Hello,

We supply pilots who fly freestyle with 5 inch quadcopters, and we want to sell them a bare airframe, 500 a year. They add their own motors, electronics, cameras and battery. They crash often, so a pilot must be able to replace one broken arm with hand tools while the other three stay in place.

It carries four motors of 14 N thrust each, on four M3 screws in a 16 or 19 mm pattern, with 127 mm propellers. Neighbouring propellers should stay 10 mm apart. Ready to fly it weighs 700 g or more. That includes a pack of up to 300 g on two 20 mm straps. An action camera of up to 160 g rides on top and tilts up by hand; it has the common two-finger foot and an 18 mm M5 thumb screw. The flight camera is 19 or 20 mm wide, with an M2 hole in each side. It needs protection in the nose, any angle from level to 45 degrees up set by hand, and shielding from motor vibration.

Inside go a speed controller up to 45 mm square and a flight controller, both on the 30.5 mm M3 pattern, and a video transmitter up to 35 mm square on 30.5 or 20 mm. The flight controller's USB port must be reachable with the frame closed. Please also find places for a 12.5 mm capacitor, a 14 mm buzzer, an SMA aerial socket and a receiver aerial with a 4 mm bar.

The bare frame should stay under 270 g and within 240 x 205 x 80 mm, and stand with its arms at least 10 mm off the ground. Expect wet grass and grit. Chafed wires start fires, so the surfaces that the motor wires lie on must not conduct.

We can call on laminators, sheet cutters, machine shops, foundries, 3D printers, plastics and rubber moulders, stampers, wire benders and fastener dealers.

Regards

The designer's answer:

## What thrust and throttle ask of the frame

Each motor lifts with 14 N at the end of an arm. At full throttle and 700 g the motors push with 4 × 14 / 0.7 = 80 N per kilogram. The pack then presses with 0.3 × 80 = 24 N and the action camera with 0.16 × 80 = 13 N. The brief sets no crash load, so I make the exposed ends soft and the arms replaceable.

## Room between four propellers

I put the motors on a 225 mm diagonal, at x ±88.7 and y ±69.3 mm, with y toward the tail. Fore and aft, the propellers clear each other by 138.5 − 127 = 11.5 mm. Side to side they leave 177.3 − 127 = 50 mm, and the nose cage, 42 mm wide, stands in that gap.

| Choice | Taken | Alternative | Why it loses |
|---|---|---|---|
| Rotor layout | wide rectangle | square on the same diagonal | 159 − 127 = 32 mm between propellers; the 42 mm cage does not fit |
| Arms | four, clamped between two plates | one X-shaped plate | one broken arm scraps the piece that carries everything |
| Sheet | glass-epoxy laminate for the arms, phenolic for key and plates | carbon laminate | nearly three times as stiff as glass-epoxy, but it conducts under the motor wires |
| Camera cage | milled aluminium, 8 mm | laminate sheet on edge | 2.5 mm of sheet cannot hold an M3 thread in its edge |
| Soft fittings | moulded TPU | printed TPU | no moulds needed, but 6,500 slow prints a year, with layers that can split |

## Arms that come out one at a time

The arms are 5 mm thick and their roots lie between two 2.5 mm plates. Each root is forked round one leg of an X-shaped key, which stops the arm from swinging in a crash. Two M3 screws hold each arm from below. The outer one is 12 mm long. The inner one is 30 mm long and rises 18.5 mm above its nut, as a post for the boards on the 30.5 mm pattern.

The rear arm is stressed most. It stands out 72 mm from the middle plate's edge, so the moment is 14 × 72 = 1.0 N·m. The section there is about 15 × 5 mm, which gives 1,000 / (15 × 5² / 6) = 16 MPa. Phenolic laminate, with a bending strength near 125 MPa, would break at about 14 × 125 / 16 = 110 N. The arms are therefore of glass-epoxy laminate, which at about 340 MPa breaks near 14 × 340 / 16 = 300 N.

The front arm stands out 81 mm and bends most: 14 × 81³ / (3 × 21,000 × 167) = about 0.7 mm. That is 20 N/mm, so with a 35 g motor it rings near 120 Hz, and lower with propeller and guard. Phenolic laminate insulates too, but it is about a third as stiff and would ring near 70 Hz.

Both faces of each arm are chamfered alike, so one outline serves left and right.

## A camera held only by silicone

The cage plates stand 26 mm apart. A silicone damper in each reaches 3.5 mm inward, which leaves 19 mm for the camera; a 20 mm one presses each damper's inner end back by 0.5 mm. An M2 shoulder screw passes through each damper. Its shoulder is 6 mm long and the damper 7 mm, so the screw seats on the camera with the silicone squeezed by 1 mm. That squeeze holds the angle. A lug on the damper runs in an arc slot in the cage plate, whose ends stop the tilt at level and 45 degrees.

## Boards below, battery above

Six standoffs, 25 mm long, and the two cage plates carry a 2 mm top plate. Between the front and middle pairs, 46 mm is free for the speed controller; between the middle and rear pairs, 36.5 mm for the video transmitter. The straps pass under the top plate. A 2 mm ribbed rubber pad lifts the pack clear of the 1.65 mm screw heads.

The camera mount has a 3 mm middle prong and 3.3 mm slots. The thumb screw's M5 nut, which the buyer adds, sits in a pocket 7.8 mm across flats, which grips it.

Clamped through this soft mount, its four screws would lose tension. An aluminium spacer in each hole, 3 mm long at the front and 5 mm at the rear, takes the clamping instead. The screws have collars 6.9 mm across to hold the mount down, as plain 5.7 mm heads would reach only 0.35 mm past the holes, which the spacers stretch to 5 mm.

## Soft parts and their moulds

The fittings are undersize where they grip: 4.8 mm sleeves stretch onto the 5 mm standoffs, and the guards are 0.4 mm tight across the arm pads. The guards and the bumper have 1 degree of draft on their outer walls. Eleven injection moulds are a heavy outlay for 500 frames a year, and solid mouldings weigh more than prints with infill. I chose moulding for its repeatable grips, but the outlay stays open until the moulds are quoted and you agree to it.

| Pieces | Material | Process, and what it asks |
|---|---|---|
| Four arms | glass-epoxy laminate, 5 mm | routed without tooling, with carbide cutters, as glass blunts steel ones |
| Key, three plates | phenolic laminate, 5, 2.5 and 2 mm | routed without tooling; inside corners of 1.6 mm radius or more |
| Two cage plates | aluminium 7075-T6 | milled and anodised; pockets open to either side |
| Six standoffs, four spacers | aluminium 6061-T6 | turned from 5 mm bar, anodised |
| Four guards, bumper, camera mount, ring holder, four covers, tail holder, aerial clip | TPU | injection moulded; slides for cross holes and hollows |
| Battery pad | rubber | compression moulded with its ribs |
| Two camera dampers | silicone | compression moulded; the bead strips out |
| Screws, ten press nuts, two inserts | steel, brass | bought; frame screws with threadlocker patch |

The press nuts give the middle plate steel threads, which 2.5 mm of laminate could not provide.

## Ways for wires and aerials

Three motor wires run along each arm and enter by a notch, 8 × 3 mm, under the side cover. A 14 × 8 mm window in each side cover faces the USB port. The camera cable goes back over the ring holder, whose bores are 12.5 and 14 mm. The tail holder has a 6.5 mm hole for the SMA socket and a pocket that grips its hexagon. The battery lead leaves through the arch below, or through a slot in the top plate. The receiver aerial lies in a clip under the tail.

## Putting it together, and changing an arm

1. Stand the bottom plate on the heads of its eight arm screws, threads up. Drop in the arms and the key.
2. Fit press nuts, standoffs and aerial clip to the middle plate, lower it on, and drive the screws home.
3. Fit ring holder, cage plates with their dampers, and nose bumper.
4. Stretch on the guards, covers and tail holder.
5. Press the four spacers into the camera mount. Fit top plate and mount with eight screws, then stick on the pad.

The front and middle standoff screws are countersunk flush under the middle plate, so an arm slides out past them. A front arm slides about 7 mm along its leg of the key and then goes sideways, because the ring holder stands in front of it.

## Verdict on each target

- **Size, 240 × 205 × 80 mm:** met, 217 × 182 × 72 mm over guards, tail and prongs.
- **Mass, 270 g:** to be weighed. I aimed at 210 g, and the solid mouldings bring the estimate to 237 g. Arms of glass-epoxy add about 43 cm³ × 0.5 g/cm³ = 22 g, and the spacers and nut caps 1 g, which makes 260 g.
- **Propeller gap, 10 mm:** met, 11.5 mm.
- **Thrust, 14 N:** met for the arms' strength, 16 MPa at the worst section. A rear arm also levers up the middle plate's edge with about 14 + 14 × 72 / 29 = 49 N; that plate is to be tested. Arms of glass-epoxy load it with up to 49 × 300 / 14 = 1,050 N before they break. The arm screw holds the plate about 8 mm inside that edge, so even 30 mm of its width would see 1,050 × 8 / (30 × 2.5² / 6) = 270 MPa. Phenolic breaks near 125 MPa, so a crash breaks the plate first: it must be thicker or of glass-epoxy, within the 10 g left.
- **Motors and boards:** the boards fit, and slots in the arms take motor screws on 16 and 19 mm. But each motor's two outer screws clamp 2 mm of the guard's TPU, which creeps, so they would work loose. The guards need metal spacers there, which aren't in the model yet. The 45 mm speed controller has 0.5 mm to the standoffs at each end. It and a 35 mm video transmitter must sit within 12 mm of the middle plate, because the sleeves of the covers and tail holder close in above that. A speed controller more than 40 mm wide must also stand 3 mm up, 1.5 mm above the nuts, to clear the caps beside it.
- **Arms 10 mm up:** met, 12 mm.
- **One arm replaced alone:** met. The long screw must first be freed from the board stack, which may mean lifting the top plate.
- **Flight camera, 0 to 45 degrees:** range met; holding friction and vibration to be tested. The cage reaches 17 mm ahead of the tilt axis for a level lens, but only about 15 mm for one at 45 degrees, so it protects only a lens that ends within that. Please name the longest lens you expect, so that the hoop can be drawn to suit.
- **Action camera, 160 g:** its foot and 18 mm screw fit. The hold of the soft prongs under 13 N and the tilt are to be tested. I expect about 35 degrees over a large pack strapped back against the tail, but only about 20 with that pack in the middle.
- **Pack and straps:** met; the strap ways are 21 mm wide. Even with all 24 N midway between front and middle standoffs, the top plate's weakest section sees at most 24 × 51 / 4 / (18 × 2² / 6) = 26 MPa, of phenolic's 125.
- **USB port:** met for a port facing either side, 9 to 17 mm above the middle plate.
- **Capacitor, buzzer, aerials:** places given; the grip of the two ring bores is to be tested.
- **Insulation:** met. The arms don't conduct, and the side covers have TPU caps over the four steel press nuts that the motor wires pass. The notches lie on the tail side of the caps. Beside the nuts, the caps would take up to 5.3 mm of a notch's 8 mm, and a vent close above the front ones leaves no height to make up for it.
- **Wet grass and grit:** partly met. The covers keep most grass off the boards, but their vents and the gap between them at the front let water and grit in. Pilots must therefore coat their boards, for which a leaflet is still to be written. A mesh over the openings would also hold back coarse grit, but not water; do you want one?
- **500 a year:** the processes suit it; the moulds are not costed.

The weakest point is the laminate. Arms of phenolic, which break at 110 N and ring at 70 Hz or less, would limit hard freestyle. Those of glass-epoxy break near 300 N, which the middle plate must first be made to bear, and they still ring at 120 Hz or less. Whether that is stiff enough is to be tested in flight; if not, the arms must be thicker than 5 mm. Each further millimetre adds about 43 / 5 × 1.9 = 16 g, more than the 10 g left, so weight must then be saved elsewhere.

design.py (build123d, millimetres) builds the pieces and their assembly, and ends with product, the parts list, where each made piece names the folder of its shop programs. Its other words: bodies: what moves as one, the first standing still; joins: how the copies of a body hold; joints: a tree, each at 0 in the pose drawn; holds_by: the pair that keeps a setting, or hand, or load; stops: copies that meet at the end of a range; order: each copy with the way it comes from, and how far; show: about six seconds of the product at work; hosted: borne by the machine named in part_of; part_of: the larger machine; carries: the load of its use; yearly: how many are made in a year; spec: the ratings, loads, sizes and flows of such a product; tools: tool points with their payload. Part 1 of 2:

FILE: design.py
import math

from build123d import *

# Outlines are lists of corners (x, y, radius); those of symmetric pieces give the right half, from nose to tail.

# Layout
WHEELBASE, DIAGONAL_ANGLE = 225, 38
MOTOR_X = WHEELBASE / 2 * math.cos(math.radians(DIAGONAL_ANGLE))
MOTOR_Y = WHEELBASE / 2 * math.sin(math.radians(DIAGONAL_ANGLE))
FRONT_SWEEP, REAR_SWEEP = -42, 35
FRONT_PAD = Location((MOTOR_X, -MOTOR_Y), FRONT_SWEEP)
REAR_PAD = Location((MOTOR_X, MOTOR_Y), REAR_SWEEP)
ARM_T, PLATE_T, TOP_T = 5, 2.5, 2
FOOT_H, BAY_H = 12, 25
Z_BOTTOM = FOOT_H - PLATE_T
Z_MIDDLE = FOOT_H + ARM_T
Z_BAY = Z_MIDDLE + PLATE_T
Z_TOP = Z_BAY + BAY_H
Z_DECK = Z_TOP + TOP_T
THROUGH = 100  # the length of a cut that runs right through
PLAY, SQUEEZE, DRAFT = 0.2, 0.2, 1  # of the TPU fittings: room at a loose face, how much a seat is undersize, degrees on outer walls
COVER_H = BAY_H + SQUEEZE  # the top plate squeezes the covers as it seats on the standoffs

# Fasteners, and the right-hand one of each pair
M3, M3_CLEAR, M3_PITCH, M3_DRILL = 3, 3.2, 0.5, 2.5
HEAD_D, HEAD_H, HEAD_RIM, HEAD_FLAT, SOCKET_AF, SOCKET_DEPTH = 5.7, 1.65, 0.25, 2.8, 2, 1.1  # ISO 7380
HEAD_ROOM, M3_MOULDED = 6.2, M3_CLEAR + PLAY
COLLAR_D, COLLAR_T, ARM_SCREW_L, STACK_SCREW_L = 6.9, 0.5, 12, 30  # ISO 7380-2
SUNK_HEAD_D, COUNTERSINK_D = 6.72, 6.8  # ISO 10642
CAP_HEAD_D, CAP_SOCKET_AF = 5.5, 2.5  # ISO 4762
NUT_D, NUT_H, NUT_SHANK_H = 5.6, 1.5, 1.5  # M3 broaching nut for laminates
NUT_HOLE_D, NUT_KNURL_D, NUT_TEETH = 4.2, 4.7, 16  # its teeth cut their own keyways in the hole
INSERT_D, INSERT_L, INSERT_HOLE_DEPTH = 4, 4, 5
CAGE_X = 17
CAGE_TOP_SCREW = (CAGE_X, -42)
CAGE_FRONT_SCREW, CAGE_REAR_SCREW = (CAGE_X, -72), (CAGE_X, -52)
FRONT_POST, MIDDLE_POST, TAIL_POST = (16, -12.5), (16, 38.5), (13, 80)
FRONT_ARM_SCREW, REAR_ARM_SCREW = (23.5, -12), (24, 22.5)
RING_SCREW, CLIP_SCREW = (17, -38), (5, 80)
STACK_PITCH, MINI_PITCH = 30.5, 20  # 30.5 x 30.5 and 20 x 20 board patterns
ESC_ROOM, VIDEO_ROOM, BOARD_ROOM_H = 46, 36.5, 12  # the squares kept free for a 50 A four-in-one speed controller and a video transmitter
STACK_Y, VIDEO_Y = (FRONT_POST[1] + MIDDLE_POST[1]) / 2, (MIDDLE_POST[1] + TAIL_POST[1]) / 2
FRONT_STACK_SCREW = (STACK_PITCH / 2, STACK_Y - STACK_PITCH / 2)
REAR_STACK_SCREW = (STACK_PITCH / 2, STACK_Y + STACK_PITCH / 2)
NUT_SCREWS = [FRONT_ARM_SCREW, REAR_ARM_SCREW, FRONT_STACK_SCREW, REAR_STACK_SCREW]

# Arms: the pad about its motor, x outward; the roots in plan
FRONT_NECK, REAR_NECK = (-17.5, 7.3, 14), (-17.5, 5.8, 12)
PAD = [(-9.5, 13, 3), (-4.5, 13.2, 3), (-0.5, 10.2, 3), (5.5, 12.6, 4), (22.5, 0, 3)]  # one pad and one guard for front and rear
MOTOR_PATTERNS = (16, 19)  # short slots take the 16 and 19 mm motor patterns, measured between opposite holes
SHAFT_HOLE_D, TIP_HOLE_D, TIP_HOLE_X = 7, 5.5, 12
ARM_CHAMFER, EDGE = 0.5, 0.3
ROOT_PLAY = 0.1
BUTT = ROOT_PLAY / 2
FRONT_ROOT = [(33.5, -9.5, 30), (29.5, 0, 8), (21, 6, 4), (21, STACK_Y - BUTT, 1), (BUTT, STACK_Y - BUTT, 0), (BUTT, -2, 1), (9, -6, 2), (9, -21.5, 3),
              (BUTT, -21.5, 1), (BUTT, -27.5, 1), (27.5, -27.5, 18)]
REAR_ROOT = [(22, 32.9, 20), (BUTT, 32.9, 1), (BUTT, STACK_Y + BUTT, 0), (21, STACK_Y + BUTT, 1), (29, 17.5, 6), (35, 24, 25)]
KEY_BODY, KEY_LEG_W, KEY_LEG_REACH, KEY_FILLET, KEY_WINDOW = 15, 5, 15, 2, 8

# Plates
NOSE = [(8.2, -74.8, 3), (12.7, -78.8, 3), (20.6, -78.8, 2.5), (23.2, -69, 1.5)]
TONGUE = 1.5  # the nose runs on so far into the bumper's groove
NOSE_TONGUE = [*[(x, y - TONGUE, radius) for x, y, radius in NOSE[:-1]], NOSE[-1]]
BOTTOM_PLATE = [*NOSE_TONGUE, (21.5, -66.5, 2), (21.5, -24, 3), (28, -18, 5), (29.8, -4, 10), (29.8, 24, 6), (21, 32.9, 4)]
NOSE_WINDOW = [(3.8, -70.8, 1.6), (11.3, -64, 1.6), (11.3, -52.5, 1.6), (7.5, -52.5, 3), (3.8, -55, 2)]
TIE_HOLE, TIE_HOLE_D = (5, -47.5), 4
MIDDLE_PLATE = [(22.5, -21, 3), (28.4, -16.2, 3), (31, -3, 10), (31, 22, 20), (28.6, 38.6, 5), (23.6, 42.5, 3),
                (23.6, 70, 3), (17.6, 80.5, 3), (17.6, 87.5, 3)]
VIDEO_WINDOW = [(3, 44, 2), (6, 52, 3), (12, 55, 2), (12, 63, 2), (6, 66, 3), (3, 74, 2)]
CABLE_WINDOW = [(5, -16, 2), (9, -12, 2), (9, -7, 2), (3, -3.5, 2)]
SIDE_WINDOW = [(13, 10, 1.6), (22, 4.5, 2), (25.5, 7, 2), (25.5, 15.5, 2), (13, 17.5, 1.6)]
BROW = [(10, -42.5, 3), (12.8, -46, 2), (19, -46, 2), (21, -43, 3)]
TOP_PLATE = [*BROW, (19.6, -14, 4), (21.3, -10.5, 3), (21.3, 3, 3), (20.2, 6, 4), (19.5, 26, 4), (20.4, 29, 4), (20.4, 40.5, 3),
             (16.3, 44.5, 3), (14.2, 66, 3), (16.9, 69.5, 3), (16.9, 84, 3), (10.5, 84, 2), (8.5, 82, 2)]
DECK_SLOTS = [(23, 30.5, 3.6), (33.5, 42, 4), (55, 64.5, 4.6)]  # on the centre line: from y, to y, width
DECK_WINDOWS = [
    [(2.4, 7.5, 1.9), (6.6, 7.5, 1.9), (6.6, 18, 1.9), (2.4, 18, 1.9)],
    [(4, 43, 1.6), (8.8, 43, 1.6), (8.4, 54.5, 1.6), (4.6, 53, 1.6)],
]
WIDE_WINDOW = [(7.3, 24, 1.6), (16, 24, 1.6), (16, 30, 2), (11, 33.8, 2), (7.3, 33.8, 1.6)]
LEAD_SLOT = [(9.2, 72, 2), (8.5, 80, 2)]
MOUNT_WINDOW = [(4, -36, 2), (10, -30, 2), (10, -19, 2), (4, -13, 2)]
BATTERY_PAD = [(19.8, -1, 1.5), (19.1, 24, 1), WIDE_WINDOW[0], WIDE_WINDOW[-1], (12.5, 33.8, 1.5), (12.5, 41, 3), (15.6, 44, 1.5), (13.3, 69.5, 1.5)]
PAD_T, GROOVE_PITCH, GROOVE_W, GROOVE_DEPTH, GROOVES = 2, 1.5, 0.8, 0.4, 25  # the pad keeps the battery off the screw heads
STRAP_Y, STRAP_W, STRAP_H = (16, VIDEO_Y), 21, 2.2  # ways for two 20 mm battery straps under the top plate

# Standoff
STANDOFF_D, STANDOFF_CHAMFER, STANDOFF_THREAD, STANDOFF_DRILLED = 5, 0.3, 7, 8.5
SLEEVE_D, SLEEVE_BORE, SLEEVE_SLIT, EYE_H, LEAD_IN = 8.2, STANDOFF_D - SQUEEZE, 3.6, 5, 0.4  # the sleeves are stretched onto the standoffs
SLEEVE_H = COVER_H - EYE_H  # of a sleeve under a flank cover's eye

# Cage plate: corners are (y, height over the bottom plate, radius)
CAGE_T, WEB_T = 8, 2.5
CAGE_SEAT = Z_TOP - FOOT_H
CAGE_NOSE, CAGE_CREST = -78.7, 38
HOOP = [(CAGE_NOSE, 19, 14), (-69, 31.5, 18), (-56, CAGE_CREST, 14)]
CAGE = [(-48, 0, 0.5), (-77, 0, 0.5), (-77, 8.5, 4), (CAGE_NOSE, 13, 4), *HOOP, (-47.6, CAGE_CREST, 1), (-47.6, CAGE_SEAT, 1.6),
        (-38, CAGE_SEAT, 1), (-38, 23, 2), (-48, 23, 2), (-53, 18.5, 2), (-53, 13, 2), (-48, 9.5, 1)]
CAGE_REBATE = [(-84, 8.5, 0), (-75.7, 8.5, 1.6), (-75.7, 18, 10), (-67, 29.2, 14), (-55.3, 35, 10), (-43, 35, 0), (-43, 43, 0), (-84, 43, 0)]
CAGE_POCKET = [(-41, 9.5, 0), (-55.5, 9.5, 1), (-55.5, 2.5, 2), (-68.5, 2.5, 2), (-68.5, 9.5, 1), (-73.2, 9.5, 2), (-73.2, 17.2, 8), (-65.3, 27.3, 12),
               (-54.7, 32.5, 5), (-50, 32.5, 2), (-46, 27, 3), (-46, 20.5, 1.6), (-41, 20.5, 0)]
CAGE_WINDOWS = [[(-57.5, 23.5, 2), (-52.5, 23.5, 1.6), (-49.5, 27, 1.6), (-52, 31, 1.6), (-56, 31, 3), (-67.5, 25, 1.6)],
                [(-66.5, 4.2, 1.6), (-57.5, 4.2, 1.6), (-57.5, 8.7, 1.6), (-66.5, 8.7, 1.6)]]
BEVEL_DEPTH, BEVEL_ANGLE, BEVEL_RUN_OUT = 2.5, 30, (-33, -5)
CAGE_THREAD, CAGE_DRILLED = 6.3, 7.3

# Flight camera pivot, for a 19 or 20 mm micro camera with an M2 hole in each side; only silicone joins it to the cage
CAMERA_AXIS, CAMERA_W, CAMERA_TILT = (-61.5, 16), 19, 45
M2, M2_PITCH, M2_L, M2_HEAD_D, M2_HEAD_H, M2_SOCKET_AF = 2, 0.4, 2.5, 5.5, 2, 2
M2_SHOULDER_D, M2_SHOULDER_L = 3, 6  # the shoulder seats on the camera when the 7 mm damper is squeezed by 1 mm
DAMPER_BORE, DAMPER_SQUEEZE, DAMPER_FLANGE_D, DAMPER_FLANGE_T = 7.5, 0.4, 11, 1.5
DAMPER_BEAD_D, DAMPER_BEAD_T, DAMPER_BOSS_D, DAMPER_BOSS_H = 8.8, 1, 8, CAGE_X - CAGE_T / 2 - CAMERA_W / 2
LUG_D, LUG_RADIUS, LUG_ARM_W, TILT_SLOT_W, STOP_PLAY = 3, 7.2, 4.6, 3.4, 0.1

# Arm guard
GUARD_RIM = [(-1, 13.6, 1.5), (6, 15.5, 6), (26.6, 0, 5.4)]
GUARD_HEEL = [(2, 12.5, 0), (-8, 12.5, 3), (-12, 6.5, 3), (-1, -6, 0), (2, -6, 0)]
GUARD_RIM_H, GUARD_EDGE = 4.4, 0.6
GUARD_SQUEEZE = 2 * SQUEEZE  # across its rim and its sleeve
KEEL_ANGLE, KEEL_W, KEEL_RISE_OUT, KEEL_RISE_IN = -44, 4, 25, 35
HEEL_BEVELS = [(95, 1, 30), (205, 2, 42)]  # the way each faces, where it starts, how steeply it rises
GUARD_SEAT_T = 2  # under the two outer motor screws, M3x10; the two inner ones, M3x8, bear on the arm itself
GUARD_HOLLOWS = [[(4.5, 0, 0.8), (11.5, -3.3, 1), (11.5, -7, 0.8), (21, 0, 0.8), (11.5, 7, 0.8), (11.5, 3.3, 1)], [(0, 3.5, 0.8), (2, 9.8, 0.8), (-2, 9.8, 0.8)]]
GUARD_HOLLOW_DEPTH = 4.5
SLEEVE_RISE, SHAFT_ROOM_D, SHAFT_ROOM_DEPTH = 3.5, 5.8, 6  # a thin sleeve lines the shaft hole and leaves the motor's shaft end and clip free

# Nose bumper
BUMPER = [(6.5, -79, 3), (12.3, -83.5, 5), (23.2, -83.5, 5), (27, -71, 4), (27, -67, 1)]
BUMPER_BELOW, BUMPER_ABOVE, BUMPER_EDGE = 7, 2, 0.7

# Action camera mount: GoPro three-prong face
MOUNT = [*BROW, (19.5, -8.2, 3)]
MOUNT_T, MOUNT_REAR_T, MOUNT_EDGE, MOUNT_RAMP = 3, 5, 0.8, (2.8, 1.3)
MOUNT_TOP = [(-39.2, MOUNT_T, 10), (-15.7, MOUNT_REAR_T, 10)]  # where its top starts and ends rising
PRONG_AXIS, PRONG_R, PRONG_FOOT, PRONG_BLEND = (-30, 18.3), 7.5, (-37.8, -17.5), 0.8
PRONG_MIDDLE, PRONG_SLOT, PRONGS_W, PRONG_BORE, PRONG_EDGE = 3, 3.3, 19.6, 5.2, 0.5  # middle prong and slots at the standard's sizes
M5_NUT_AF, M5_NUT_DEPTH = 8, 4  # the pocket is stretched over the ISO 4032 nut of the camera's thumb screw
THUMB_SEAT_D, THUMB_SEAT_DEPTH = 10, 2  # an 18 mm thumb screw enters its nut by 4.4 mm

# Ring holder: rings are (x, height, bore)
RINGS = [(-8.2, 13.2, 12.5), (8.3, 13.6, 14)]
RING_FRONT, RING_DEPTH, RING_WALL, RING_BLEND, RING_BASE_H = -47, 9, 1.7, 2.5, 6
RING_FOOT_W, RING_FOOT_OUT, RING_FOOT_H = 25.4, 0.8, 2
RING_HOLLOW_W, RING_HOLLOW_H = 26, 4.8
RING_BASE = [(18, RING_FRONT, 0), (21.6, -40, 4), (21.6, -33.5, 3.5), (12.5, -33.5, 3), (12.5, RING_FRONT + RING_DEPTH, 1)]

# Side cover: at each height, the wall and the outline in plan
COVER_INNER_X = 10
COVER_ROWS = [
    (0, 1.7, [(23, -20.5), (28.4, -16), (31, -3), (31, 22), (28.6, 38.6), (22, 43)]),
    (10, 1.7, [(23, -19), (28.3, -14), (30.9, -2), (30.9, 22), (28.4, 38.3), (22, 42.8)]),
    (19.5, 2.1, [(22.5, -17.5), (27.5, -11), (30.5, 1), (30.3, 22), (27.8, 38), (22, 42.5)]),
    (COVER_H, 3, [(19, -17), (21.5, -10), (23, 1), (23, 22), (22.5, 32), (20, 38)]),
]
COVER_CORNER_R = 4
COVER_RIB_W = 2.4
GILL = [(-4.5, -0.9, 0.6), (0.5, -1.2, 4), (8.5, 0.2, 0.5), (0, 1.3, 4)]
GILL_AT, GILL_SETBACK, GILL_PITCH, GILLS, GILL_X = (-14.5, 6), 1.3, 5.6, 3, 21.5
VENT_Y, VENT_Z, VENT_PITCH, VENTS, VENT_L, VENT_W, VENT_LEAN, VENT_X = 7.5, 15.5, 8, 4, 17, 2.2, 20, 24
WIRE_NOTCH_Y, WIRE_NOTCH_W, WIRE_NOTCH_H = (-4, 30.5), 8, 3  # for three motor wires each, on the tail side of the nut caps
NUT_CAP_T = 0.8  # the caps keep the motor wires off the arm screws' nuts and ends
NUT_ROOM_D, NUT_ROOM_H = NUT_D + 2 * PLAY, Z_BOTTOM + ARM_SCREW_L - Z_BAY + PLAY
USB_Z, USB_W, USB_H, USB_RIM = 13, 14, 8, 1.6  # a USB-C plug reaches the flight controller from either side
STRAP_SHELF_X, STRAP_SHELF_T, STRAP_RAMP_X, STRAP_RAMP_ANGLE = 19, 1.6, 21, 40

# Flank cover: its section (x, height)
FLANK = [(19.9, 0), (19.9, 10), (18, 19.5), (15, COVER_H)]
FLANK_WALL, FLANK_FROM, FLANK_TO = 1.4, MIDDLE_POST[1] + SLEEVE_D / 2 + PLAY, TAIL_POST[1] - SLEEVE_D / 2 - PLAY
RAIL_X, RAIL_W = 14.5, 4  # a rail under the top plate joins its eyes
TAB_L, TAB_W, TAB_H, TAB_RIB_H = 16, 3.2, 2.3, 2  # its foot stands in a slot of the middle plate
TAB_AT = (FLANK[0][0] - FLANK_WALL + TAB_W / 2, VIDEO_Y)
FLANK_VENTS, FLANK_VENT_L, FLANK_VENT_Z = 3, 11, 10

# Tail holder: its outline from the front (x, height) and from the side (y, height)
TAIL_Y, TAIL_W, TAIL_H, CHEEK_X = 84.5, 2 * TAIL_POST[0] + SLEEVE_D, 32, 11.3
TAIL_FRONT = [(TAIL_W / 2, 0, 0), (TAIL_W / 2, 24.5, 2), (15, 27.5, 5), (12.5, 29, 1), (CHEEK_X, 27.8, 0), (CHEEK_X, TAIL_H, 0.6)]
TAIL_BELLY = (96, 14)
TAIL_SIDE = [(TAIL_Y, 0, 0), (88, 0, 0), (*TAIL_BELLY, 0), (88, TAIL_H, 1), (86, TAIL_H, 1.5), (TAIL_Y, 28, 2)]
TROUGH = [(5.6, 0, 1.5), (8.6, 1.3, 0), (8.6, 12, 0)]
TROUGH_Z, TROUGH_SLOPE = 25.5, 48
SMA_AT, SMA_RISE, SMA_D, SMA_WALL = (93.4, 20), 24, 6.5, 2.5  # SMA bulkhead socket
SMA_AF, SMA_POCKET = 8, (-5.8, 4.8)  # the flanks of its pocket grip its hexagon like a spanner
SHOULDER_BACK, AERIAL_AT, AERIAL_D = 90, (7.2, 91.5), 3 - SQUEEZE  # two upright bores grip 3 mm aerial tubes; their wires come up from the arch
SHOULDER_HOLLOW = [(11.8, 4, 1), (15.3, 4, 1), (15.3, 23, 1), (11.8, 23, 1)]
SHOULDER_HOLLOW_DEPTH = 4
LEAD_ARCH = [(8.9, 0, 0), (8.9, 10.5, 1.5)]  # passes an XT60 plug

# Aerial clip under the tail: two cable ties hold the 4 mm bar of a T-shaped receiver aerial in its groove
CLIP = [(9, 76, 2), (9, 86.5, 0)]
CLIP_T, CLIP_Y, CLIP_W, CLIP_H, CLIP_BORE = 2, 90, 7, 8, 4
TIE_X, TIE_W, TIE_H, TIE_WEB = 4, 3, 1.4, 1.2

UP = (Align.CENTER, Align.CENTER, Align.MIN)


def pairs(*points):
    """Each point and its twin on the left."""
    return [(side * x, y) for x, y in points for side in (1, -1)]


def above(z, *points):
    """The places of each point and its twin, at that height and upright."""
    return [Location((x, y, z)) for x, y in pairs(*points)]


def below(z, *points):
    """The same, upside down."""
    return [Location((x, y, z), (180, 0, 0)) for x, y in pairs(*points)]


def outline(corners):
    """A face through the corners, each rounded by its radius."""
    with BuildSketch() as sketch:
        Polygon(*[(x, y) for x, y, _ in corners], align=None)
        for x, y, radius in corners:
            if radius:
                fillet(sketch.vertices().sort_by_distance((x, y, 0))[0], radius)
    return sketch.sketch


def left(corners):
    return [(-x, y, radius) for x, y, radius in reversed(corners)]


def symmetric(half):
    return outline(half + left(half))


def both_sides(half):
    """The corners of an outline that is symmetric about the arm's axis."""
    return half + [(x, -y, radius) for x, y, radius in reversed(half) if y]


def motor_slots(width, angles=(45, 135, 225, 315)):
    near, far = MOTOR_PATTERNS
    with BuildSketch() as sketch:
        with Locations(*[Rot(0, 0, angle) * Pos((near + far) / 4, 0) for angle in angles]):
            SlotCenterToCenter((far - near) / 2, width)
    return sketch.sketch


def key_outline():
    with BuildSketch() as sketch:
        Rectangle(KEY_BODY, KEY_BODY)
        for angle in (45, -45):
            SlotOverall(2 * KEY_LEG_REACH, KEY_LEG_W, rotation=angle)
        fillet([v for v in sketch.vertices() if math.hypot(v.X, v.Y) < KEY_BODY / math.sqrt(2)], KEY_FILLET)
    return sketch.sketch


def arm_screws(pad):
    """The screws through an arm, about its motor."""
    screws = [FRONT_ARM_SCREW, FRONT_STACK_SCREW] if pad is FRONT_PAD else [REAR_ARM_SCREW, REAR_STACK_SCREW]
    return [(pad.inverse() * Pos(*screw)).position for screw in screws]


def arm_outline(pad, neck, root):
    """Pad, shank and root; the root is forked round one leg of the key."""
    to_pad = pad.inverse()
    root_corners = [(*tuple((to_pad * Pos(x, y)).position)[:2], radius) for x, y, radius in root]
    with BuildSketch() as sketch:
        add(outline(both_sides([neck, *PAD])[::-1] + root_corners))
        with Locations(to_pad * Pos(0, STACK_Y)):
            add(offset(key_outline(), ROOT_PLAY, mode=Mode.PRIVATE), mode=Mode.SUBTRACT)
    return sketch.sketch


def arm(pad, neck, root):
    with BuildPart() as part:
        extrude(arm_outline(pad, neck, root), ARM_T)
        chamfer([edge for face in part.faces().filter_by(Plane.XY) for edge in face.edges()], ARM_CHAMFER)
        extrude(motor_slots(M3_CLEAR), ARM_T, mode=Mode.SUBTRACT)
        Hole(SHAFT_HOLE_D / 2)
        with Locations((TIP_HOLE_X, 0)):
            Hole(TIP_HOLE_D / 2)
        with Locations(*arm_screws(pad)):
            Hole(M3_CLEAR / 2)
        chamfer([edge for face in part.faces().filter_by(Plane.XY) for wire in face.inner_wires() for edge in wire.edges()], EDGE)
    return part.part


def make_front_arm():
    return arm(FRONT_PAD, FRONT_NECK, FRONT_ROOT)


def make_rear_arm():
    return arm(REAR_PAD, REAR_NECK, REAR_ROOT)


def make_arm_key():
    with BuildPart() as part:
        with BuildSketch():
            add(key_outline())
            RectangleRounded(KEY_WINDOW, KEY_WINDOW, KEY_FILLET, mode=Mode.SUBTRACT)
        extrude(amount=ARM_T)
        chamfer([edge for face in part.faces().filter_by(Plane.XY) for edge in face.edges()], EDGE)
    return part.part


def core_windows():
    """The windows that bottom and middle plate share."""
    with BuildSketch() as sketch:
        add([symmetric(CABLE_WINDOW), outline(SIDE_WINDOW), outline(left(SIDE_WINDOW))])
        with Locations((0, STACK_Y)):
            RectangleRounded(KEY_WINDOW, KEY_WINDOW, KEY_FILLET)
    return sketch.sketch


def make_bottom_plate():
    with BuildPart() as part:
        with BuildSketch():
            add(symmetric(BOTTOM_PLATE))
            add([outline(NOSE_WINDOW), outline(left(NOSE_WINDOW)), core_windows()], mode=Mode.SUBTRACT)
        extrude(amount=PLATE_T)
        chamfer(part.edges().group_by(Axis.Z)[-1], EDGE)
        with Locations(*pairs(*NUT_SCREWS, RING_SCREW, CAGE_FRONT_SCREW, CAGE_REAR_SCREW)):
            Hole(M3_CLEAR / 2)
        with Locations(*pairs(TIE_HOLE)):
            Hole(TIE_HOLE_D / 2)
    return part.part


def make_middle_plate():
    with BuildPart() as part:
        with BuildSketch():
            add(symmetric(MIDDLE_PLATE))
            add([symmetric(VIDEO_WINDOW), core_windows()], mode=Mode.SUBTRACT)
            with Locations(*pairs(TAB_AT)):
                SlotOverall(TAB_L, TAB_W, rotation=90, mode=Mode.SUBTRACT)
        extrude(amount=PLATE_T)
        chamfer([edge for face in part.faces().filter_by(Plane.XY) for edge in face.edges()], EDGE)
        with Locations(*pairs(*NUT_SCREWS, CLIP_SCREW)):
            Hole(NUT_HOLE_D / 2)
        with Locations(*below(0, FRONT_POST, MIDDLE_POST)):  # these heads lie flush, so that each arm slides out past them
            CounterSinkHole(M3_CLEAR / 2, COUNTERSINK_D / 2, counter_sink_angle=90)
        with Locations(*pairs(TAIL_POST)):
            Hole(M3_CLEAR / 2)
        for pitch in (STACK_PITCH, MINI_PITCH):
            with Locations((0, VIDEO_Y)), GridLocations(pitch, pitch, 2, 2):
                Hole(M3_CLEAR / 2)
    return part.part


def deck_openings():
    """The slots and windows that the top plate and the battery pad share."""
    with BuildSketch() as sketch:
        for start, end, width in DECK_SLOTS:
            with Locations((0, (start + end) / 2)):
                SlotOverall(end - start, width, rotation=90)
        for window in DECK_WINDOWS:
            add([outline(window), outline(left(window))])
    return sketch.sketch


def make_top_plate():
    with BuildPart() as part:
        with BuildSketch():
            add(symmetric(TOP_PLATE))
            add([deck_openings(), outline(WIDE_WINDOW), outline(left(WIDE_WINDOW)), symmetric(LEAD_SLOT), symmetric(MOUNT_WINDOW)], mode=Mode.SUBTRACT)
        extrude(amount=TOP_T)
        chamfer(part.edges().group_by(Axis.Z)[-1], EDGE)
        with Locations(*pairs(CAGE_TOP_SCREW, FRONT_POST, MIDDLE_POST, TAIL_POST)):
            Hole(M3_CLEAR / 2)
    return part.part


def make_battery_pad():
    with BuildPart() as part:
        extrude(symmetric(BATTERY_PAD), PAD_T)
        extrude(deck_openings(), PAD_T, mode=Mode.SUBTRACT)
        with BuildSketch(Plane.XZ):
            with Locations((0, PAD_T)), GridLocations(GROOVE_PITCH, 0, GROOVES, 1):
                Polygon((-GROOVE_W / 2, 0), (0, -GROOVE_DEPTH), (GROOVE_W / 2, 0), align=None)
        extrude(amount=THROUGH, both=True, mode=Mode.SUBTRACT)
    return part.part


def tapped_hole(thread, drilled):
    """A blind M3 hole that goes in along +z."""
    point = M3_DRILL / 2 / math.tan(math.radians(70))
    with BuildPart() as part:
        with BuildSketch(Plane.XZ):
            Polygon((0, 0), (M3 / 2, 0), (M3 / 2, thread), (M3_DRILL / 2, thread), (M3_DRILL / 2, drilled), (0, drilled + point), align=None)
        revolve(axis=Axis.Z)
    return part.part


def make_standoff():
    with BuildPart() as part:
        Cylinder(STANDOFF_D / 2, BAY_H, align=UP)
        chamfer(part.edges().filter_by(GeomType.CIRCLE), STANDOFF_CHAMFER)
        with Locations(Pos(), Location((0, 0, BAY_H), (180, 0, 0))):
            add(tapped_hole(STANDOFF_THREAD, STANDOFF_DRILLED), mode=Mode.SUBTRACT)
    return part.part


def spacer(length):
    """A column in the camera mount: it takes a screw's clamping, which the TPU could not hold."""
    with BuildPart() as part:
        Cylinder(STANDOFF_D / 2, length, align=UP)
        Hole(M3_CLEAR / 2)
    return part.part


def make_front_spacer():
    return spacer(MOUNT_T)


def make_rear_spacer():
    return spacer(MOUNT_REAR_T)


def bevel_outline():
    """The hoop's outline, run on past the plate at both ends."""
    back, under = BEVEL_RUN_OUT
    return outline([(CAGE_NOSE, under, 0), *HOOP, (back, CAGE_CREST, 0), (back, under, 0)])


def damper_seat():
    return Pos(*CAMERA_AXIS) * Circle(DAMPER_BORE / 2, mode=Mode.PRIVATE)


def tilt_slot():
    """The arc in which the damper's lug runs; its ends stop the tilt."""
    play = math.degrees((TILT_SLOT_W - LUG_D - STOP_PLAY) / 2 / LUG_RADIUS)
    with BuildSketch() as sketch:
        with Locations(CAMERA_AXIS):
            SlotArc(Edge.make_circle(LUG_RADIUS, start_angle=180 - CAMERA_TILT + play, end_angle=180 - play), TILT_SLOT_W)
    return sketch.sketch


def cage_plate(hand):
    """x = 0 is the plane of its screws; hand is 1 on the right and -1 on the left."""
    inner, outer = Plane.YZ.offset(-CAGE_T / 2), Plane.YZ.offset(CAGE_T / 2)
    with BuildPart() as part:
        extrude(inner * outline(CAGE), CAGE_T)
        with BuildPart(mode=Mode.INTERSECT):
            bevel_root = outer.offset(-BEVEL_DEPTH) * bevel_outline()
            extrude(bevel_root, BEVEL_DEPTH, taper=BEVEL_ANGLE)
            extrude(bevel_root, -CAGE_T)
        extrude(outer * outline(CAGE_POCKET), WEB_T - CAGE_T, mode=Mode.SUBTRACT)
        extrude(inner * outline(CAGE_REBATE), WEB_T, mode=Mode.SUBTRACT)
        with BuildSketch(inner):
            add([*map(outline, CAGE_WINDOWS), damper_seat(), tilt_slot()])
        extrude(amount=WEB_T, mode=Mode.SUBTRACT)
        with Locations((0, CAGE_FRONT_SCREW[1]), (0, CAGE_REAR_SCREW[1]), Location((0, CAGE_TOP_SCREW[1], CAGE_SEAT), (180, 0, 0))):
            add(tapped_hole(CAGE_THREAD, CAGE_DRILLED), mode=Mode.SUBTRACT)
        if hand < 0:
            mirror(about=Plane.YZ, mode=Mode.REPLACE)
    return part.part


def make_right_cage_plate():
    return cage_plate(1)


def make_left_cage_plate():
    return cage_plate(-1)


def make_camera_damper():
    """A grommet with a stop lug: z = 0 lies on the cage plate's inner face and z points outward; the camera is screwed against its boss."""
    hub, flange, bead, boss = (DAMPER_BORE + DAMPER_SQUEEZE) / 2, DAMPER_FLANGE_D / 2, DAMPER_BEAD_D / 2, DAMPER_BOSS_D / 2
    with BuildPart() as part:
        with BuildSketch(Plane.XZ):
            Polygon((0, -DAMPER_BOSS_H), (boss, -DAMPER_BOSS_H), (boss, -DAMPER_FLANGE_T), (flange, -DAMPER_FLANGE_T), (flange, 0), (hub, 0), (hub, WEB_T),
                    (bead, WEB_T), (bead, WEB_T + DAMPER_BEAD_T / 3), (DAMPER_BORE / 2, WEB_T + DAMPER_BEAD_T), (0, WEB_T + DAMPER_BEAD_T), align=None)
        revolve(axis=Axis.Z)
        with BuildSketch():
            with Locations((0, -LUG_RADIUS / 2)):
                SlotCenterToCenter(LUG_RADIUS, LUG_ARM_W, rotation=90)
        extrude(amount=-DAMPER_FLANGE_T)
        with Locations((0, -LUG_RADIUS)):
            Cylinder(LUG_D / 2, WEB_T, align=UP)
        Hole((M2_SHOULDER_D - SQUEEZE) / 2)
    return part.part


def guard(hand):
    """A cup that is stretched over the pad, z = 0 at the arm's underside, with a keel that runs fore and aft."""
    pad, rim = outline(both_sides([(*FRONT_NECK[:2], 0), *PAD])), outline(both_sides(GUARD_RIM)[::-1])
    span = 2 * PAD[-1][0]
    outboard, inboard = [span * math.tan(math.radians(rise)) for rise in (KEEL_RISE_OUT, KEEL_RISE_IN)]
    keel = outline([(-KEEL_W / 2 - span, inboard, 0), (-KEEL_W / 2, 0, 3), (KEEL_W / 2, 0, 3), (KEEL_W / 2 + span, outboard, 0)])
    with BuildPart() as part:
        extrude(rim, GUARD_RIM_H, taper=DRAFT)
        chamfer(part.edges().group_by(Axis.Z)[-1], GUARD_EDGE)
        for plan in (rim, outline(GUARD_HEEL)):
            extrude(plan, -FOOT_H, taper=DRAFT)
        extrude(offset(pad, -GUARD_SQUEEZE / 2, mode=Mode.PRIVATE), ARM_T, mode=Mode.SUBTRACT)
        extrude(Location((0, 0, -FOOT_H), KEEL_ANGLE) * (Plane.YZ * keel), span, both=True, mode=Mode.INTERSECT)
        for facing, start, rise in HEEL_BEVELS:
            wedge = outline([(start, 0, 0), (start + span, 0, 0), (start + span, span * math.tan(math.radians(rise)), 0)])
            extrude(Location((0, 0, -FOOT_H), facing) * (Plane.XZ * wedge), span, both=True, mode=Mode.SUBTRACT)
        Cylinder((SHAFT_HOLE_D + GUARD_SQUEEZE) / 2, SLEEVE_RISE, align=UP)
        with Locations((0, 0, SLEEVE_RISE)):
            Hole(SHAFT_ROOM_D / 2, SLEEVE_RISE + SHAFT_ROOM_DEPTH)
        for hollow in GUARD_HOLLOWS:
            extrude(outline(hollow), -GUARD_HOLLOW_DEPTH, taper=DRAFT, mode=Mode.SUBTRACT)
        extrude(motor_slots(M3_MOULDED), -FOOT_H, mode=Mode.SUBTRACT)
        extrude(Plane.XY.offset(-GUARD_SEAT_T) * motor_slots(HEAD_ROOM, (45, -45)), -FOOT_H, mode=Mode.SUBTRACT)
        extrude(motor_slots(HEAD_ROOM, (135,)), -FOOT_H, mode=Mode.SUBTRACT)
        if hand < 0:
            mirror(about=Plane.XZ, mode=Mode.REPLACE)
    return part.part


def make_guard_a():
    """Front right and rear left."""
    return guard(1)


def make_guard_b():
    """Front left and rear right: the mirror image."""
    return guard(-1)


def nose_room(nose):
    """The plan of the nose, run on past the bumper's ends."""
    return symmetric([*nose, (nose[-1][0], CAGE_REAR_SCREW[1], 0)])


def make_nose_bumper():
    """z = 0 is the bottom plate's top. Its groove grips the plate's nose, and the heads of the front cage screws peg it there."""
    with BuildPart() as part:
        extrude(Plane.XY.offset(BUMPER_ABOVE) * symmetric(BUMPER), -BUMPER_BELOW - BUMPER_ABOVE, taper=DRAFT)
        chamfer([edge for face in part.faces().filter_by(Plane.XY) for edge in face.edges()], BUMPER_EDGE)
        extrude(Plane.XY.offset(-PLATE_T) * nose_room(NOSE), PLATE_T + BUMPER_ABOVE, mode=Mode.SUBTRACT)
        extrude(Plane.XY.offset(-PLATE_T) * nose_room(NOSE_TONGUE), PLATE_T - SQUEEZE, mode=Mode.SUBTRACT)
        with Locations(*[(x, y, -PLATE_T) for x, y in pairs(CAGE_FRONT_SCREW)]):
            Cylinder(CAP_HEAD_D / 2, BUMPER_BELOW, rotation=(180, 0, 0), align=UP, mode=Mode.SUBTRACT)
    return part.part


def prong(width):
    """One prong of the camera mount, rooted in its base, from x = 0 to its width."""
    (y, z), root = PRONG_AXIS, MOUNT_T - PRONG_EDGE
    angles = [math.atan2(root - z, foot - y) + way * math.acos(PRONG_R / math.hypot(foot - y, root - z)) for foot, way in zip(PRONG_FOOT, (-1, 1))]
    front, back = [(y + PRONG_R * math.cos(angle), z + PRONG_R * math.sin(angle)) for angle in angles]
    with BuildPart() as part:
        with BuildSketch(Plane.YZ):
            with BuildLine():
                Polyline(front, (PRONG_FOOT[0], root), (PRONG_FOOT[1], root), back)
                ThreePointArc(back, (y, z + PRONG_R), front)
            make_face()
        extrude(amount=width)
        fillet([edge for face in part.faces().filter_by(Plane.YZ) for edge in face.edges().sort_by(Axis.Z)[1:]], PRONG_EDGE)
    return part.part


def make_camera_mount():
    """z = 0 is the top plate's top."""
    outer_w = (PRONGS_W - PRONG_MIDDLE) / 2 - PRONG_SLOT
    front, (ramp_run, ramp_drop) = BROW[0][1], MOUNT_RAMP
    side = outline([(-THROUGH, 0, 0), (0, 0, 0), (0, MOUNT_REAR_T, 0), *reversed(MOUNT_TOP), (-THROUGH, MOUNT_T, 0)])
    with BuildPart() as part:
        extrude(symmetric(MOUNT), MOUNT_REAR_T)
        extrude(Plane.YZ * side, THROUGH, both=True, mode=Mode.INTERSECT)
        walls = [face for face in part.faces() if abs(face.normal_at().Z) < 0.5]
        chamfer([edge for face in walls for edge in face.edges() if edge.bounding_box().min.Z > MOUNT_T / 2], MOUNT_EDGE)
        ramp = outline([(front + ramp_run, MOUNT_T, 0), (front - ramp_run, MOUNT_T, 0), (front - ramp_run, MOUNT_T - 2 * ramp_drop, 0)])
        extrude(Plane.YZ * ramp, BROW[0][0] + MOUNT_EDGE, both=True, mode=Mode.SUBTRACT)
        add([Pos(x, 0) * prong(width) for x, width in ((-PRONGS_W / 2, outer_w), (-PRONG_MIDDLE / 2, PRONG_MIDDLE), (PRONGS_W / 2 - outer_w, outer_w))])
        fillet(part.edges(Select.NEW), PRONG_BLEND)
        with BuildSketch(Plane.YZ):
            with Locations(PRONG_AXIS):
                Circle(PRONG_BORE / 2)
        extrude(amount=PRONGS_W, both=True, mode=Mode.SUBTRACT)
        with BuildSketch(Plane.YZ.offset(PRONGS_W / 2)):
            with Locations(PRONG_AXIS):
                RegularPolygon((M5_NUT_AF - SQUEEZE) / 2, 6, major_radius=False)
        extrude(amount=-M5_NUT_DEPTH, mode=Mode.SUBTRACT)
        with BuildSketch(Plane.YZ.offset(-PRONGS_W / 2)):
            with Locations(PRONG_AXIS):
                Circle(THUMB_SEAT_D / 2)
        extrude(amount=THUMB_SEAT_DEPTH, mode=Mode.SUBTRACT)
        with Locations(*pairs(CAGE_TOP_SCREW, FRONT_POST)):
            Hole(SLEEVE_BORE / 2)  # these holes grip the spacers
    return part.part


def make_ring_holder():
    """z = 0 is the bottom plate's top."""
    foot = outline([(RING_FRONT, 0, 0), (RING_FRONT - RING_FOOT_OUT, 0, 0), (RING_FRONT - RING_FOOT_OUT, RING_FOOT_H, RING_FOOT_OUT / 2), (RING_FRONT, RING_FOOT_H, 0)])
    with BuildPart() as part:
        extrude(symmetric(RING_BASE), RING_BASE_H)
        with BuildSketch(Plane.XZ.offset(-RING_FRONT)) as rings:
            for x, height, bore in RINGS:
                with Locations((x, height)):
                    Circle(bore / 2 + RING_WALL)
                with Locations((x, 0)):
                    Rectangle(bore + 2 * RING_WALL, height, align=(Align.CENTER, Align.MIN))
            fillet(rings.vertices().filter_by_position(Axis.X, -RING_WALL, RING_WALL).sort_by(Axis.Y)[-1], RING_BLEND)
            for x, height, bore in RINGS:
                with Locations((x, height)):
                    Circle(bore / 2, mode=Mode.SUBTRACT)
        extrude(amount=-RING_DEPTH)
        extrude(Plane.YZ * foot, RING_FOOT_W / 2, both=True)
        with BuildSketch():
            with Locations((0, RING_FRONT + RING_DEPTH / 2)):
                RectangleRounded(RING_HOLLOW_W, RING_DEPTH - 2 * RING_WALL, 1)
        extrude(amount=RING_HOLLOW_H, taper=DRAFT, mode=Mode.SUBTRACT)
        with Locations(*pairs(RING_SCREW)):
            Cylinder(INSERT_D / 2, INSERT_HOLE_DEPTH, align=UP, mode=Mode.SUBTRACT)
    return part.part


def cover_body(depth):
    """The side cover's body, so many walls under its skin: 0 is its outside, 1 the room inside it."""
    sections = []
    for height, wall, plan in COVER_ROWS:
        corners = [(0, plan[0][1], 0), *[(x, y, COVER_CORNER_R) for x, y in plan], (0, plan[-1][1], 0)]
        face = offset(outline(corners), -depth * wall) if depth else outline(corners)
        sections.append(Plane.XY.offset(height) * face)
    return loft(sections, ruled=True)


def board_rooms():
    """What the speed controller and the video transmitter take in plan, with the slits of the sleeves that stand beside them."""
    with BuildSketch() as sketch:
        for y, size in ((STACK_Y, ESC_ROOM), (VIDEO_Y, VIDEO_ROOM)):
            with Locations((0, y)):
                Rectangle(size, size)
        for post, align in ((FRONT_POST, Align.MIN), (MIDDLE_POST, Align.CENTER), (TAIL_POST, Align.MAX)):
            with Locations(*pairs(post)):
                Rectangle(SLEEVE_SLIT, SLEEVE_D, align=(Align.CENTER, align))
    return sketch.sketch


def sleeve_bore():
    """The room of a standoff in a sleeve, upward from z = 0, with its lead-in."""
    with BuildPart() as part:
        Cylinder(SLEEVE_BORE / 2, THROUGH, align=UP)
        Cone(SLEEVE_BORE / 2 + LEAD_IN, SLEEVE_BORE / 2, LEAD_IN, align=UP)
    return part.part


def cover_recesses():
    """The way of the battery strap and the room of the flank cover's eye, in a side cover's top."""
    strap_z, eye_room = BAY_H - STRAP_H, SLEEVE_D / 2 + PLAY
    ramp_top = STRAP_RAMP_X + 2 * STRAP_H / math.tan(math.radians(STRAP_RAMP_ANGLE))
    strap_way = outline([(0, strap_z, 0), (STRAP_RAMP_X, strap_z, STRAP_H), (ramp_top, BAY_H + STRAP_H, 0), (0, BAY_H + STRAP_H, 0)])
    with BuildPart() as part:
        extrude(Plane.XZ.offset(-STRAP_Y[0]) * strap_way, STRAP_W / 2, both=True)
        with Locations((MIDDLE_POST[0] + eye_room, MIDDLE_POST[1] - eye_room, SLEEVE_H)):
            Box(THROUGH, THROUGH, THROUGH, align=(Align.MAX, Align.MIN, Align.MIN))
    return part.part


def nut_caps():
    """The caps over the arm screws' nuts, run out into the middle of the side cover's wall."""
    wall, cap_d = cover_body(0.5), NUT_ROOM_D + 2 * NUT_CAP_T
    with BuildPart() as part:
        with BuildSketch():
            with Locations(FRONT_ARM_SCREW, REAR_ARM_SCREW):
                Circle(cap_d / 2)
                Rectangle(THROUGH, cap_d, align=(Align.MIN, Align.CENTER))
        extrude(amount=NUT_ROOM_H + NUT_CAP_T)
        add(wall, mode=Mode.INTERSECT)
        with Locations(FRONT_ARM_SCREW, REAR_ARM_SCREW):
            Cylinder(NUT_ROOM_D / 2, NUT_ROOM_H, align=UP, mode=Mode.SUBTRACT)
    return part.part


def side_cover(hand):
    """z = 0 is the middle plate's top. Its sleeves are open toward the boards, and closed above them."""
    body, room, caps = cover_body(0), cover_body(1), nut_caps()
    with BuildPart() as part:
        with BuildSketch():
            with Locations(MIDDLE_POST):
                Rectangle(THROUGH, COVER_RIB_W, align=(Align.MIN, Align.CENTER))
        extrude(amount=SLEEVE_H)
        with Locations(FRONT_POST):
            Box(SLEEVE_BORE + COVER_RIB_W / 2, THROUGH, COVER_H, align=(Align.CENTER, Align.MAX, Align.MIN))
        with Locations((STRAP_SHELF_X, STRAP_Y[0], BAY_H - STRAP_H - STRAP_SHELF_T)):
            Box(THROUGH, STRAP_W + 2 * STRAP_SHELF_T, THROUGH, align=(Align.MIN, Align.CENTER, Align.MIN))
        add(body, mode=Mode.INTERSECT)
        add(body - room)
        add(cover_recesses(), mode=Mode.SUBTRACT)
        split(bisect_by=Plane.YZ.offset(COVER_INNER_X))
        with Locations(MIDDLE_POST, (FLANK[0][0] + PLAY, MIDDLE_POST[1] + COVER_RIB_W / 2)):
            Box(THROUGH, THROUGH, THROUGH, align=(Align.MAX, Align.MIN, Align.MIN), mode=Mode.SUBTRACT)
        for post, height in ((FRONT_POST, COVER_H), (MIDDLE_POST, SLEEVE_H)):
            with Locations(post):
                Cylinder(SLEEVE_D / 2, height, align=UP)
                add(sleeve_bore(), mode=Mode.SUBTRACT)
        extrude(board_rooms(), BOARD_ROOM_H, mode=Mode.SUBTRACT)
        with Locations(MIDDLE_POST):
            Box(SLEEVE_D, SLEEVE_D, BOARD_ROOM_H, align=(Align.MAX, Align.CENTER, Align.MIN), mode=Mode.SUBTRACT)
        add(caps)
        with BuildSketch(Plane.YZ.offset(GILL_X)):
            with Locations(*[(GILL_AT[0] + k * GILL_SETBACK, GILL_AT[1] + k * GILL_PITCH) for k in range(GILLS)]):
                add(outline(GILL))
        extrude(amount=THROUGH, mode=Mode.SUBTRACT)
        with BuildSketch(Plane.YZ.offset(VENT_X)):  # slanted vents, the USB window and notches for the motor wires
            with Locations(*[(VENT_Y + k * VENT_PITCH, VENT_Z) for k in range(VENTS)]):
                SlotOverall(VENT_L, VENT_W, rotation=90 + VENT_LEAN)
            with Locations((STACK_Y, USB_Z)):
                Rectangle(USB_W + 2 * USB_RIM, USB_H + 2 * USB_RIM, mode=Mode.SUBTRACT)
                RectangleRounded(USB_W, USB_H, USB_RIM)
            with Locations(*[(y, 0) for y in WIRE_NOTCH_Y]):
                RectangleRounded(WIRE_NOTCH_W, 2 * WIRE_NOTCH_H, WIRE_NOTCH_H / 2)
        extrude(amount=THROUGH, mode=Mode.SUBTRACT)
        if hand < 0:
            mirror(about=Plane.YZ, mode=Mode.REPLACE)
    return part.part


def make_right_side_cover():
    return side_cover(1)


def make_left_side_cover():
    return side_cover(-1)


def flank_cover(hand):
    """z = 0 is the middle plate's top; two eyes grip the standoffs, and a tab holds its foot."""
    section = outline([(x, z, 0) for x, z in FLANK] + [(x - FLANK_WALL, z, 0) for x, z in reversed(FLANK)])
    with BuildPart() as part:
        extrude(Plane.XZ.offset(-FLANK_FROM) * section, FLANK_FROM - FLANK_TO)
        with BuildSketch(Plane.XY.offset(COVER_H)):
            with Locations((RAIL_X, VIDEO_Y)):
                Rectangle(RAIL_W, TAIL_POST[1] - MIDDLE_POST[1])
            with Locations(MIDDLE_POST, TAIL_POST):
                Circle(SLEEVE_D / 2)
        extrude(amount=-EYE_H)
        with Locations((*MIDDLE_POST, SLEEVE_H), (*TAIL_POST, SLEEVE_H)):
            add(sleeve_bore(), mode=Mode.SUBTRACT)
        with BuildSketch(Plane.XY.offset(-TAB_H)):
            with Locations(TAB_AT):
                SlotOverall(TAB_L, TAB_W, rotation=90)
        extrude(amount=TAB_H + TAB_RIB_H)
        chamfer(part.edges().group_by(Axis.Z)[0], LEAD_IN)
        with BuildSketch(Plane.YZ):
            with Locations((VIDEO_Y, FLANK_VENT_Z)), GridLocations(VENT_PITCH, 0, FLANK_VENTS, 1):
                SlotOverall(FLANK_VENT_L, VENT_W, rotation=90 + VENT_LEAN)
            with Locations((STRAP_Y[1], BAY_H)):
                RectangleRounded(STRAP_W, 2 * STRAP_H, LEAD_IN)
        extrude(amount=THROUGH, mode=Mode.SUBTRACT)
        if hand < 0:
            mirror(about=Plane.YZ, mode=Mode.REPLACE)
    return part.part


def make_right_flank_cover():
    return flank_cover(1)


def make_left_flank_cover():
    return flank_cover(-1)


def socket_plane():
    """The tail holder's back at the aerial socket, with z along the aerial."""
    rise = math.radians(SMA_RISE)
    return Plane((0, *SMA_AT), x_dir=(-1, 0, 0), z_dir=(0, math.cos(rise), math.sin(rise)))

def make_tail_holder():
    """z = 0 is the middle plate's top. Its sleeves are open toward the video board, and closed above it."""
    socket, slope = socket_plane(), math.radians(TROUGH_SLOPE)
    trough = Plane((0, TAIL_Y, TROUGH_Z), x_dir=(-1, 0, 0), z_dir=(0, math.cos(slope), math.sin(slope)))
    with BuildPart() as part:
        with BuildSketch(Plane.XZ.offset(-TAIL_Y)):
            add(symmetric(TAIL_FRONT))
            add(symmetric(LEAD_ARCH), mode=Mode.SUBTRACT)
        extrude(amount=-THROUGH)
        extrude(Plane.YZ * outline(TAIL_SIDE), THROUGH, both=True, mode=Mode.INTERSECT)
        extrude(trough * symmetric(TROUGH), THROUGH, both=True, mode=Mode.SUBTRACT)
        with Locations(*pairs((CHEEK_X + THROUGH / 2, SHOULDER_BACK + THROUGH / 2))):
            Box(THROUGH, THROUGH, THROUGH, mode=Mode.SUBTRACT)
        with BuildSketch(Plane.XZ.offset(-SHOULDER_BACK)):
            add([outline(SHOULDER_HOLLOW), outline(left(SHOULDER_HOLLOW))])
        extrude(amount=SHOULDER_HOLLOW_DEPTH, mode=Mode.SUBTRACT)
        with BuildSketch():
            with Locations(*pairs(TAIL_POST)):
                Circle(SLEEVE_D / 2)
                Rectangle(TAIL_W - 2 * TAIL_POST[0], TAIL_Y - TAIL_POST[1], align=(Align.CENTER, Align.MIN))
        extrude(amount=SLEEVE_H)
        with Locations(*pairs(TAIL_POST)):
            add(sleeve_bore(), mode=Mode.SUBTRACT)
        extrude(board_rooms(), BOARD_ROOM_H, mode=Mode.SUBTRACT)
        with Locations(socket):
            Hole(SMA_D / 2, SMA_WALL)
        with BuildSketch(socket.offset(-SMA_WALL)):
            with Locations((0, sum(SMA_POCKET) / 2)):
                RectangleRounded(SMA_AF - SQUEEZE, SMA_POCKET[1] - SMA_POCKET[0], 1.5)
        extrude(amount=THROUGH, dir=(0, -1, 0), mode=Mode.SUBTRACT)
        with Locations(*pairs(AERIAL_AT)):
            Hole(AERIAL_D / 2)
    return part.part


def make_aerial_clip():
    """z = 0 is the middle plate's underside."""
    with BuildPart() as part:
        with BuildSketch():
            add(symmetric(CLIP))
            with Locations(*pairs(CLIP_SCREW)):
                Circle(M3_MOULDED / 2, mode=Mode.SUBTRACT)
        extrude(amount=-CLIP_T)
        with BuildSketch(Plane.YZ):
            with Locations((CLIP_Y, 0)):
                Rectangle(CLIP_W, CLIP_H, align=(Align.CENTER, Align.MAX))
        extrude(amount=CLIP[-1][0], both=True)
        with BuildSketch(Plane.YZ):
            with Locations((CLIP_Y, -CLIP_T - TIE_H - TIE_WEB - CLIP_BORE / 2)):
                Circle(CLIP_BORE / 2)
                Rectangle(CLIP_BORE, CLIP_H, align=(Align.CENTER, Align.MAX))
        extrude(amount=CLIP[-1][0], both=True, mode=Mode.SUBTRACT)
        with Locations(*[(x, y, -CLIP_T) for x, y in pairs((TIE_X, CLIP_Y))]):
            Box(TIE_W, CLIP_W, TIE_H, align=(Align.CENTER, Align.CENTER, Align.MAX), mode=Mode.SUBTRACT)
    return part.part


def make_screw(length):
    """ISO 7380 M3 button head."""
    with BuildPart() as part:
        with BuildSketch(Plane.XZ):
            with BuildLine():
                Polyline((HEAD_FLAT / 2, HEAD_H), (0, HEAD_H), (0, -length), (M3 / 2, -length), (M3 / 2, 0), (HEAD_D / 2, 0), (HEAD_D / 2, HEAD_RIM))
                RadiusArc((HEAD_FLAT / 2, HEAD_H), (HEAD_D / 2, HEAD_RIM), M3)
            make_face()
        revolve(axis=Axis.Z)
        with BuildSketch(Plane.XY.offset(HEAD_H)):
            RegularPolygon(SOCKET_AF / 2, 6, major_radius=False)
        extrude(amount=-SOCKET_DEPTH, mode=Mode.SUBTRACT)
    return part.part


def make_collar_screw(length):
    """ISO 7380-2 M3 button head with collar."""
    with BuildPart() as part:
        add(make_screw(length))
        Cylinder(COLLAR_D / 2, COLLAR_T, align=UP)
    return part.part


def make_countersunk_screw(length):
    """ISO 10642 M3."""
    with BuildPart() as part:
        with BuildSketch(Plane.XZ):
            Polygon((0, 0), (0, -length), (M3 / 2, -length), (M3 / 2, (M3 - SUNK_HEAD_D) / 2), (SUNK_HEAD_D / 2, 0), align=None)
        revolve(axis=Axis.Z)
        with BuildSketch():
            RegularPolygon(SOCKET_AF / 2, 6, major_radius=False)
        extrude(amount=-SOCKET_DEPTH, mode=Mode.SUBTRACT)
    return part.part


def make_cap_screw(length):
    """ISO 4762 M3."""
    with BuildPart() as part:
        Cylinder(CAP_HEAD_D / 2, M3, align=UP)
        Cylinder(M3 / 2, length, rotation=(180, 0, 0), align=UP)
        with BuildSketch(Plane.XY.offset(M3)):
            RegularPolygon(CAP_SOCKET_AF / 2, 6, major_radius=False)
        extrude(amount=-SOCKET_DEPTH, mode=Mode.SUBTRACT)
    return part.part


def make_camera_screw():
    """M2 socket shoulder screw."""
    with BuildPart() as part:
        Cylinder(M2_HEAD_D / 2, M2_HEAD_H, align=UP)
        Cylinder(M2_SHOULDER_D / 2, M2_SHOULDER_L, rotation=(180, 0, 0), align=UP)
        Cylinder(M2 / 2, M2_SHOULDER_L + M2_L, rotation=(180, 0, 0), align=UP)
        with BuildSketch(Plane.XY.offset(M2_HEAD_H)):
            RegularPolygon(M2_SOCKET_AF / 2, 6, major_radius=False)
        extrude(amount=-SOCKET_DEPTH, mode=Mode.SUBTRACT)
    return part.part


def make_press_nut():
    with BuildPart() as part:
        Cylinder(NUT_D / 2, NUT_H, align=UP)
        with BuildSketch():
            Polygon(*[Vector((NUT_HOLE_D if k % 2 else NUT_KNURL_D) / 2, 0).rotate(Axis.Z, k * 180 / NUT_TEETH) for k in range(2 * NUT_TEETH)], align=None)
        extrude(amount=-NUT_SHANK_H)
        Hole(M3 / 2)
    return part.part


def make_insert():
    with BuildPart() as part:
        Cylinder(INSERT_D / 2, INSERT_L, rotation=(180, 0, 0), align=UP)
        Hole(M3 / 2)
    return part.part


if __name__ == "__main__":
    front_arm, rear_arm, guard_a, guard_b = make_front_arm(), make_rear_arm(), make_guard_a(), make_guard_b()
    standoff, damper, press_nut, insert = make_standoff(), make_camera_damper(), make_press_nut(), make_insert()
    screw = {6: make_screw(6), 8: make_screw(8), 10: make_collar_screw(10)}
    front_spacer, rear_spacer = make_front_spacer(), make_rear_spacer()
    arm_screw, stack_screw, countersunk_screw, cap_screw = make_collar_screw(ARM_SCREW_L), make_collar_screw(STACK_SCREW_L), make_countersunk_screw(8), make_cap_screw(8)
    level, turned_over = Pos(0, 0, FOOT_H), Location((0, 0, Z_MIDDLE), (0, 180, 0))
    pivots = [Location((side * (CAGE_X - CAGE_T / 2), CAMERA_AXIS[0], FOOT_H + CAMERA_AXIS[1]), (0, side * 90, 0)) for side in (1, -1)]
    camera_screw = make_camera_screw()
    assembly = Compound(children=[
        Location((0, 0, Z_BOTTOM)) * make_bottom_plate(),  # Bottom plate-1
        *[side * FRONT_PAD * front_arm for side in (level, turned_over)],  # Front arm
        *[side * REAR_PAD * rear_arm for side in (level, turned_over)],  # Rear arm
        Location((0, STACK_Y, FOOT_H)) * make_arm_key(),  # Arm key-1
        Location((0, 0, Z_MIDDLE)) * make_middle_plate(),  # Middle plate-1
        Location((0, 0, Z_TOP)) * make_top_plate(),  # Top plate-1
        Location((0, 0, Z_DECK)) * make_battery_pad(),  # Battery pad-1
        Location((CAGE_X, 0, FOOT_H)) * make_right_cage_plate(),  # Right cage plate-1
        Location((-CAGE_X, 0, FOOT_H)) * make_left_cage_plate(),  # Left cage plate-1
        *[pivot * damper for pivot in pivots],  # Camera damper
        *[pivot * Pos(0, 0, WEB_T + DAMPER_BEAD_T) * camera_screw for pivot in pivots],  # Camera screw
        *[place * standoff for place in above(Z_BAY, FRONT_POST, MIDDLE_POST, TAIL_POST)],  # Standoff
        Location((MOTOR_X, -MOTOR_Y, FOOT_H), FRONT_SWEEP) * guard_a,  # Guard A-1
        Location((-MOTOR_X, MOTOR_Y, FOOT_H), 180 - REAR_SWEEP) * guard_a,  # Guard A-2
        Location((-MOTOR_X, -MOTOR_Y, FOOT_H), 180 - FRONT_SWEEP) * guard_b,  # Guard B-1
        Location((MOTOR_X, MOTOR_Y, FOOT_H), REAR_SWEEP) * guard_b,  # Guard B-2
        Location((0, 0, FOOT_H)) * make_nose_bumper(),  # Nose bumper-1
        Location((0, 0, FOOT_H)) * make_ring_holder(),  # Ring holder-1
        Location((0, 0, Z_DECK)) * make_camera_mount(),  # Camera mount-1
        Location((0, 0, Z_BAY)) * make_right_side_cover(),  # Right side cover-1
        Location((0, 0, Z_BAY)) * make_left_side_cover(),  # Left side cover-1
        Location((0, 0, Z_BAY)) * make_right_flank_cover(),  # Right flank cover-1
        Location((0, 0, Z_BAY)) * make_left_flank_cover(),  # Left flank cover-1
        Location((0, 0, Z_BAY)) * make_tail_holder(),  # Tail holder-1
        Location((0, 0, Z_MIDDLE)) * make_aerial_clip(),  # Aerial clip-1
        *[place * press_nut for place in above(Z_BAY, *NUT_SCREWS, CLIP_SCREW)],  # Press nut
        *[place * insert for place in below(FOOT_H, RING_SCREW)],  # Insert
        *[place * arm_screw for place in below(Z_BOTTOM, FRONT_ARM_SCREW, REAR_ARM_SCREW)],  # Arm screw
        *[place * stack_screw for place in below(Z_BOTTOM, FRONT_STACK_SCREW, REAR_STACK_SCREW)],  # Stack screw
        *[place * countersunk_screw for place in below(Z_MIDDLE + (COUNTERSINK_D - SUNK_HEAD_D) / 2, FRONT_POST, MIDDLE_POST)],  # Countersunk screw
        *[place * cap_screw for place in below(Z_BOTTOM, CAGE_FRONT_SCREW)],  # Cap screw
        *[place * screw[6] for place in below(Z_BOTTOM, RING_SCREW) + below(Z_MIDDLE - CLIP_T, CLIP_SCREW)],  # Screw M3x6
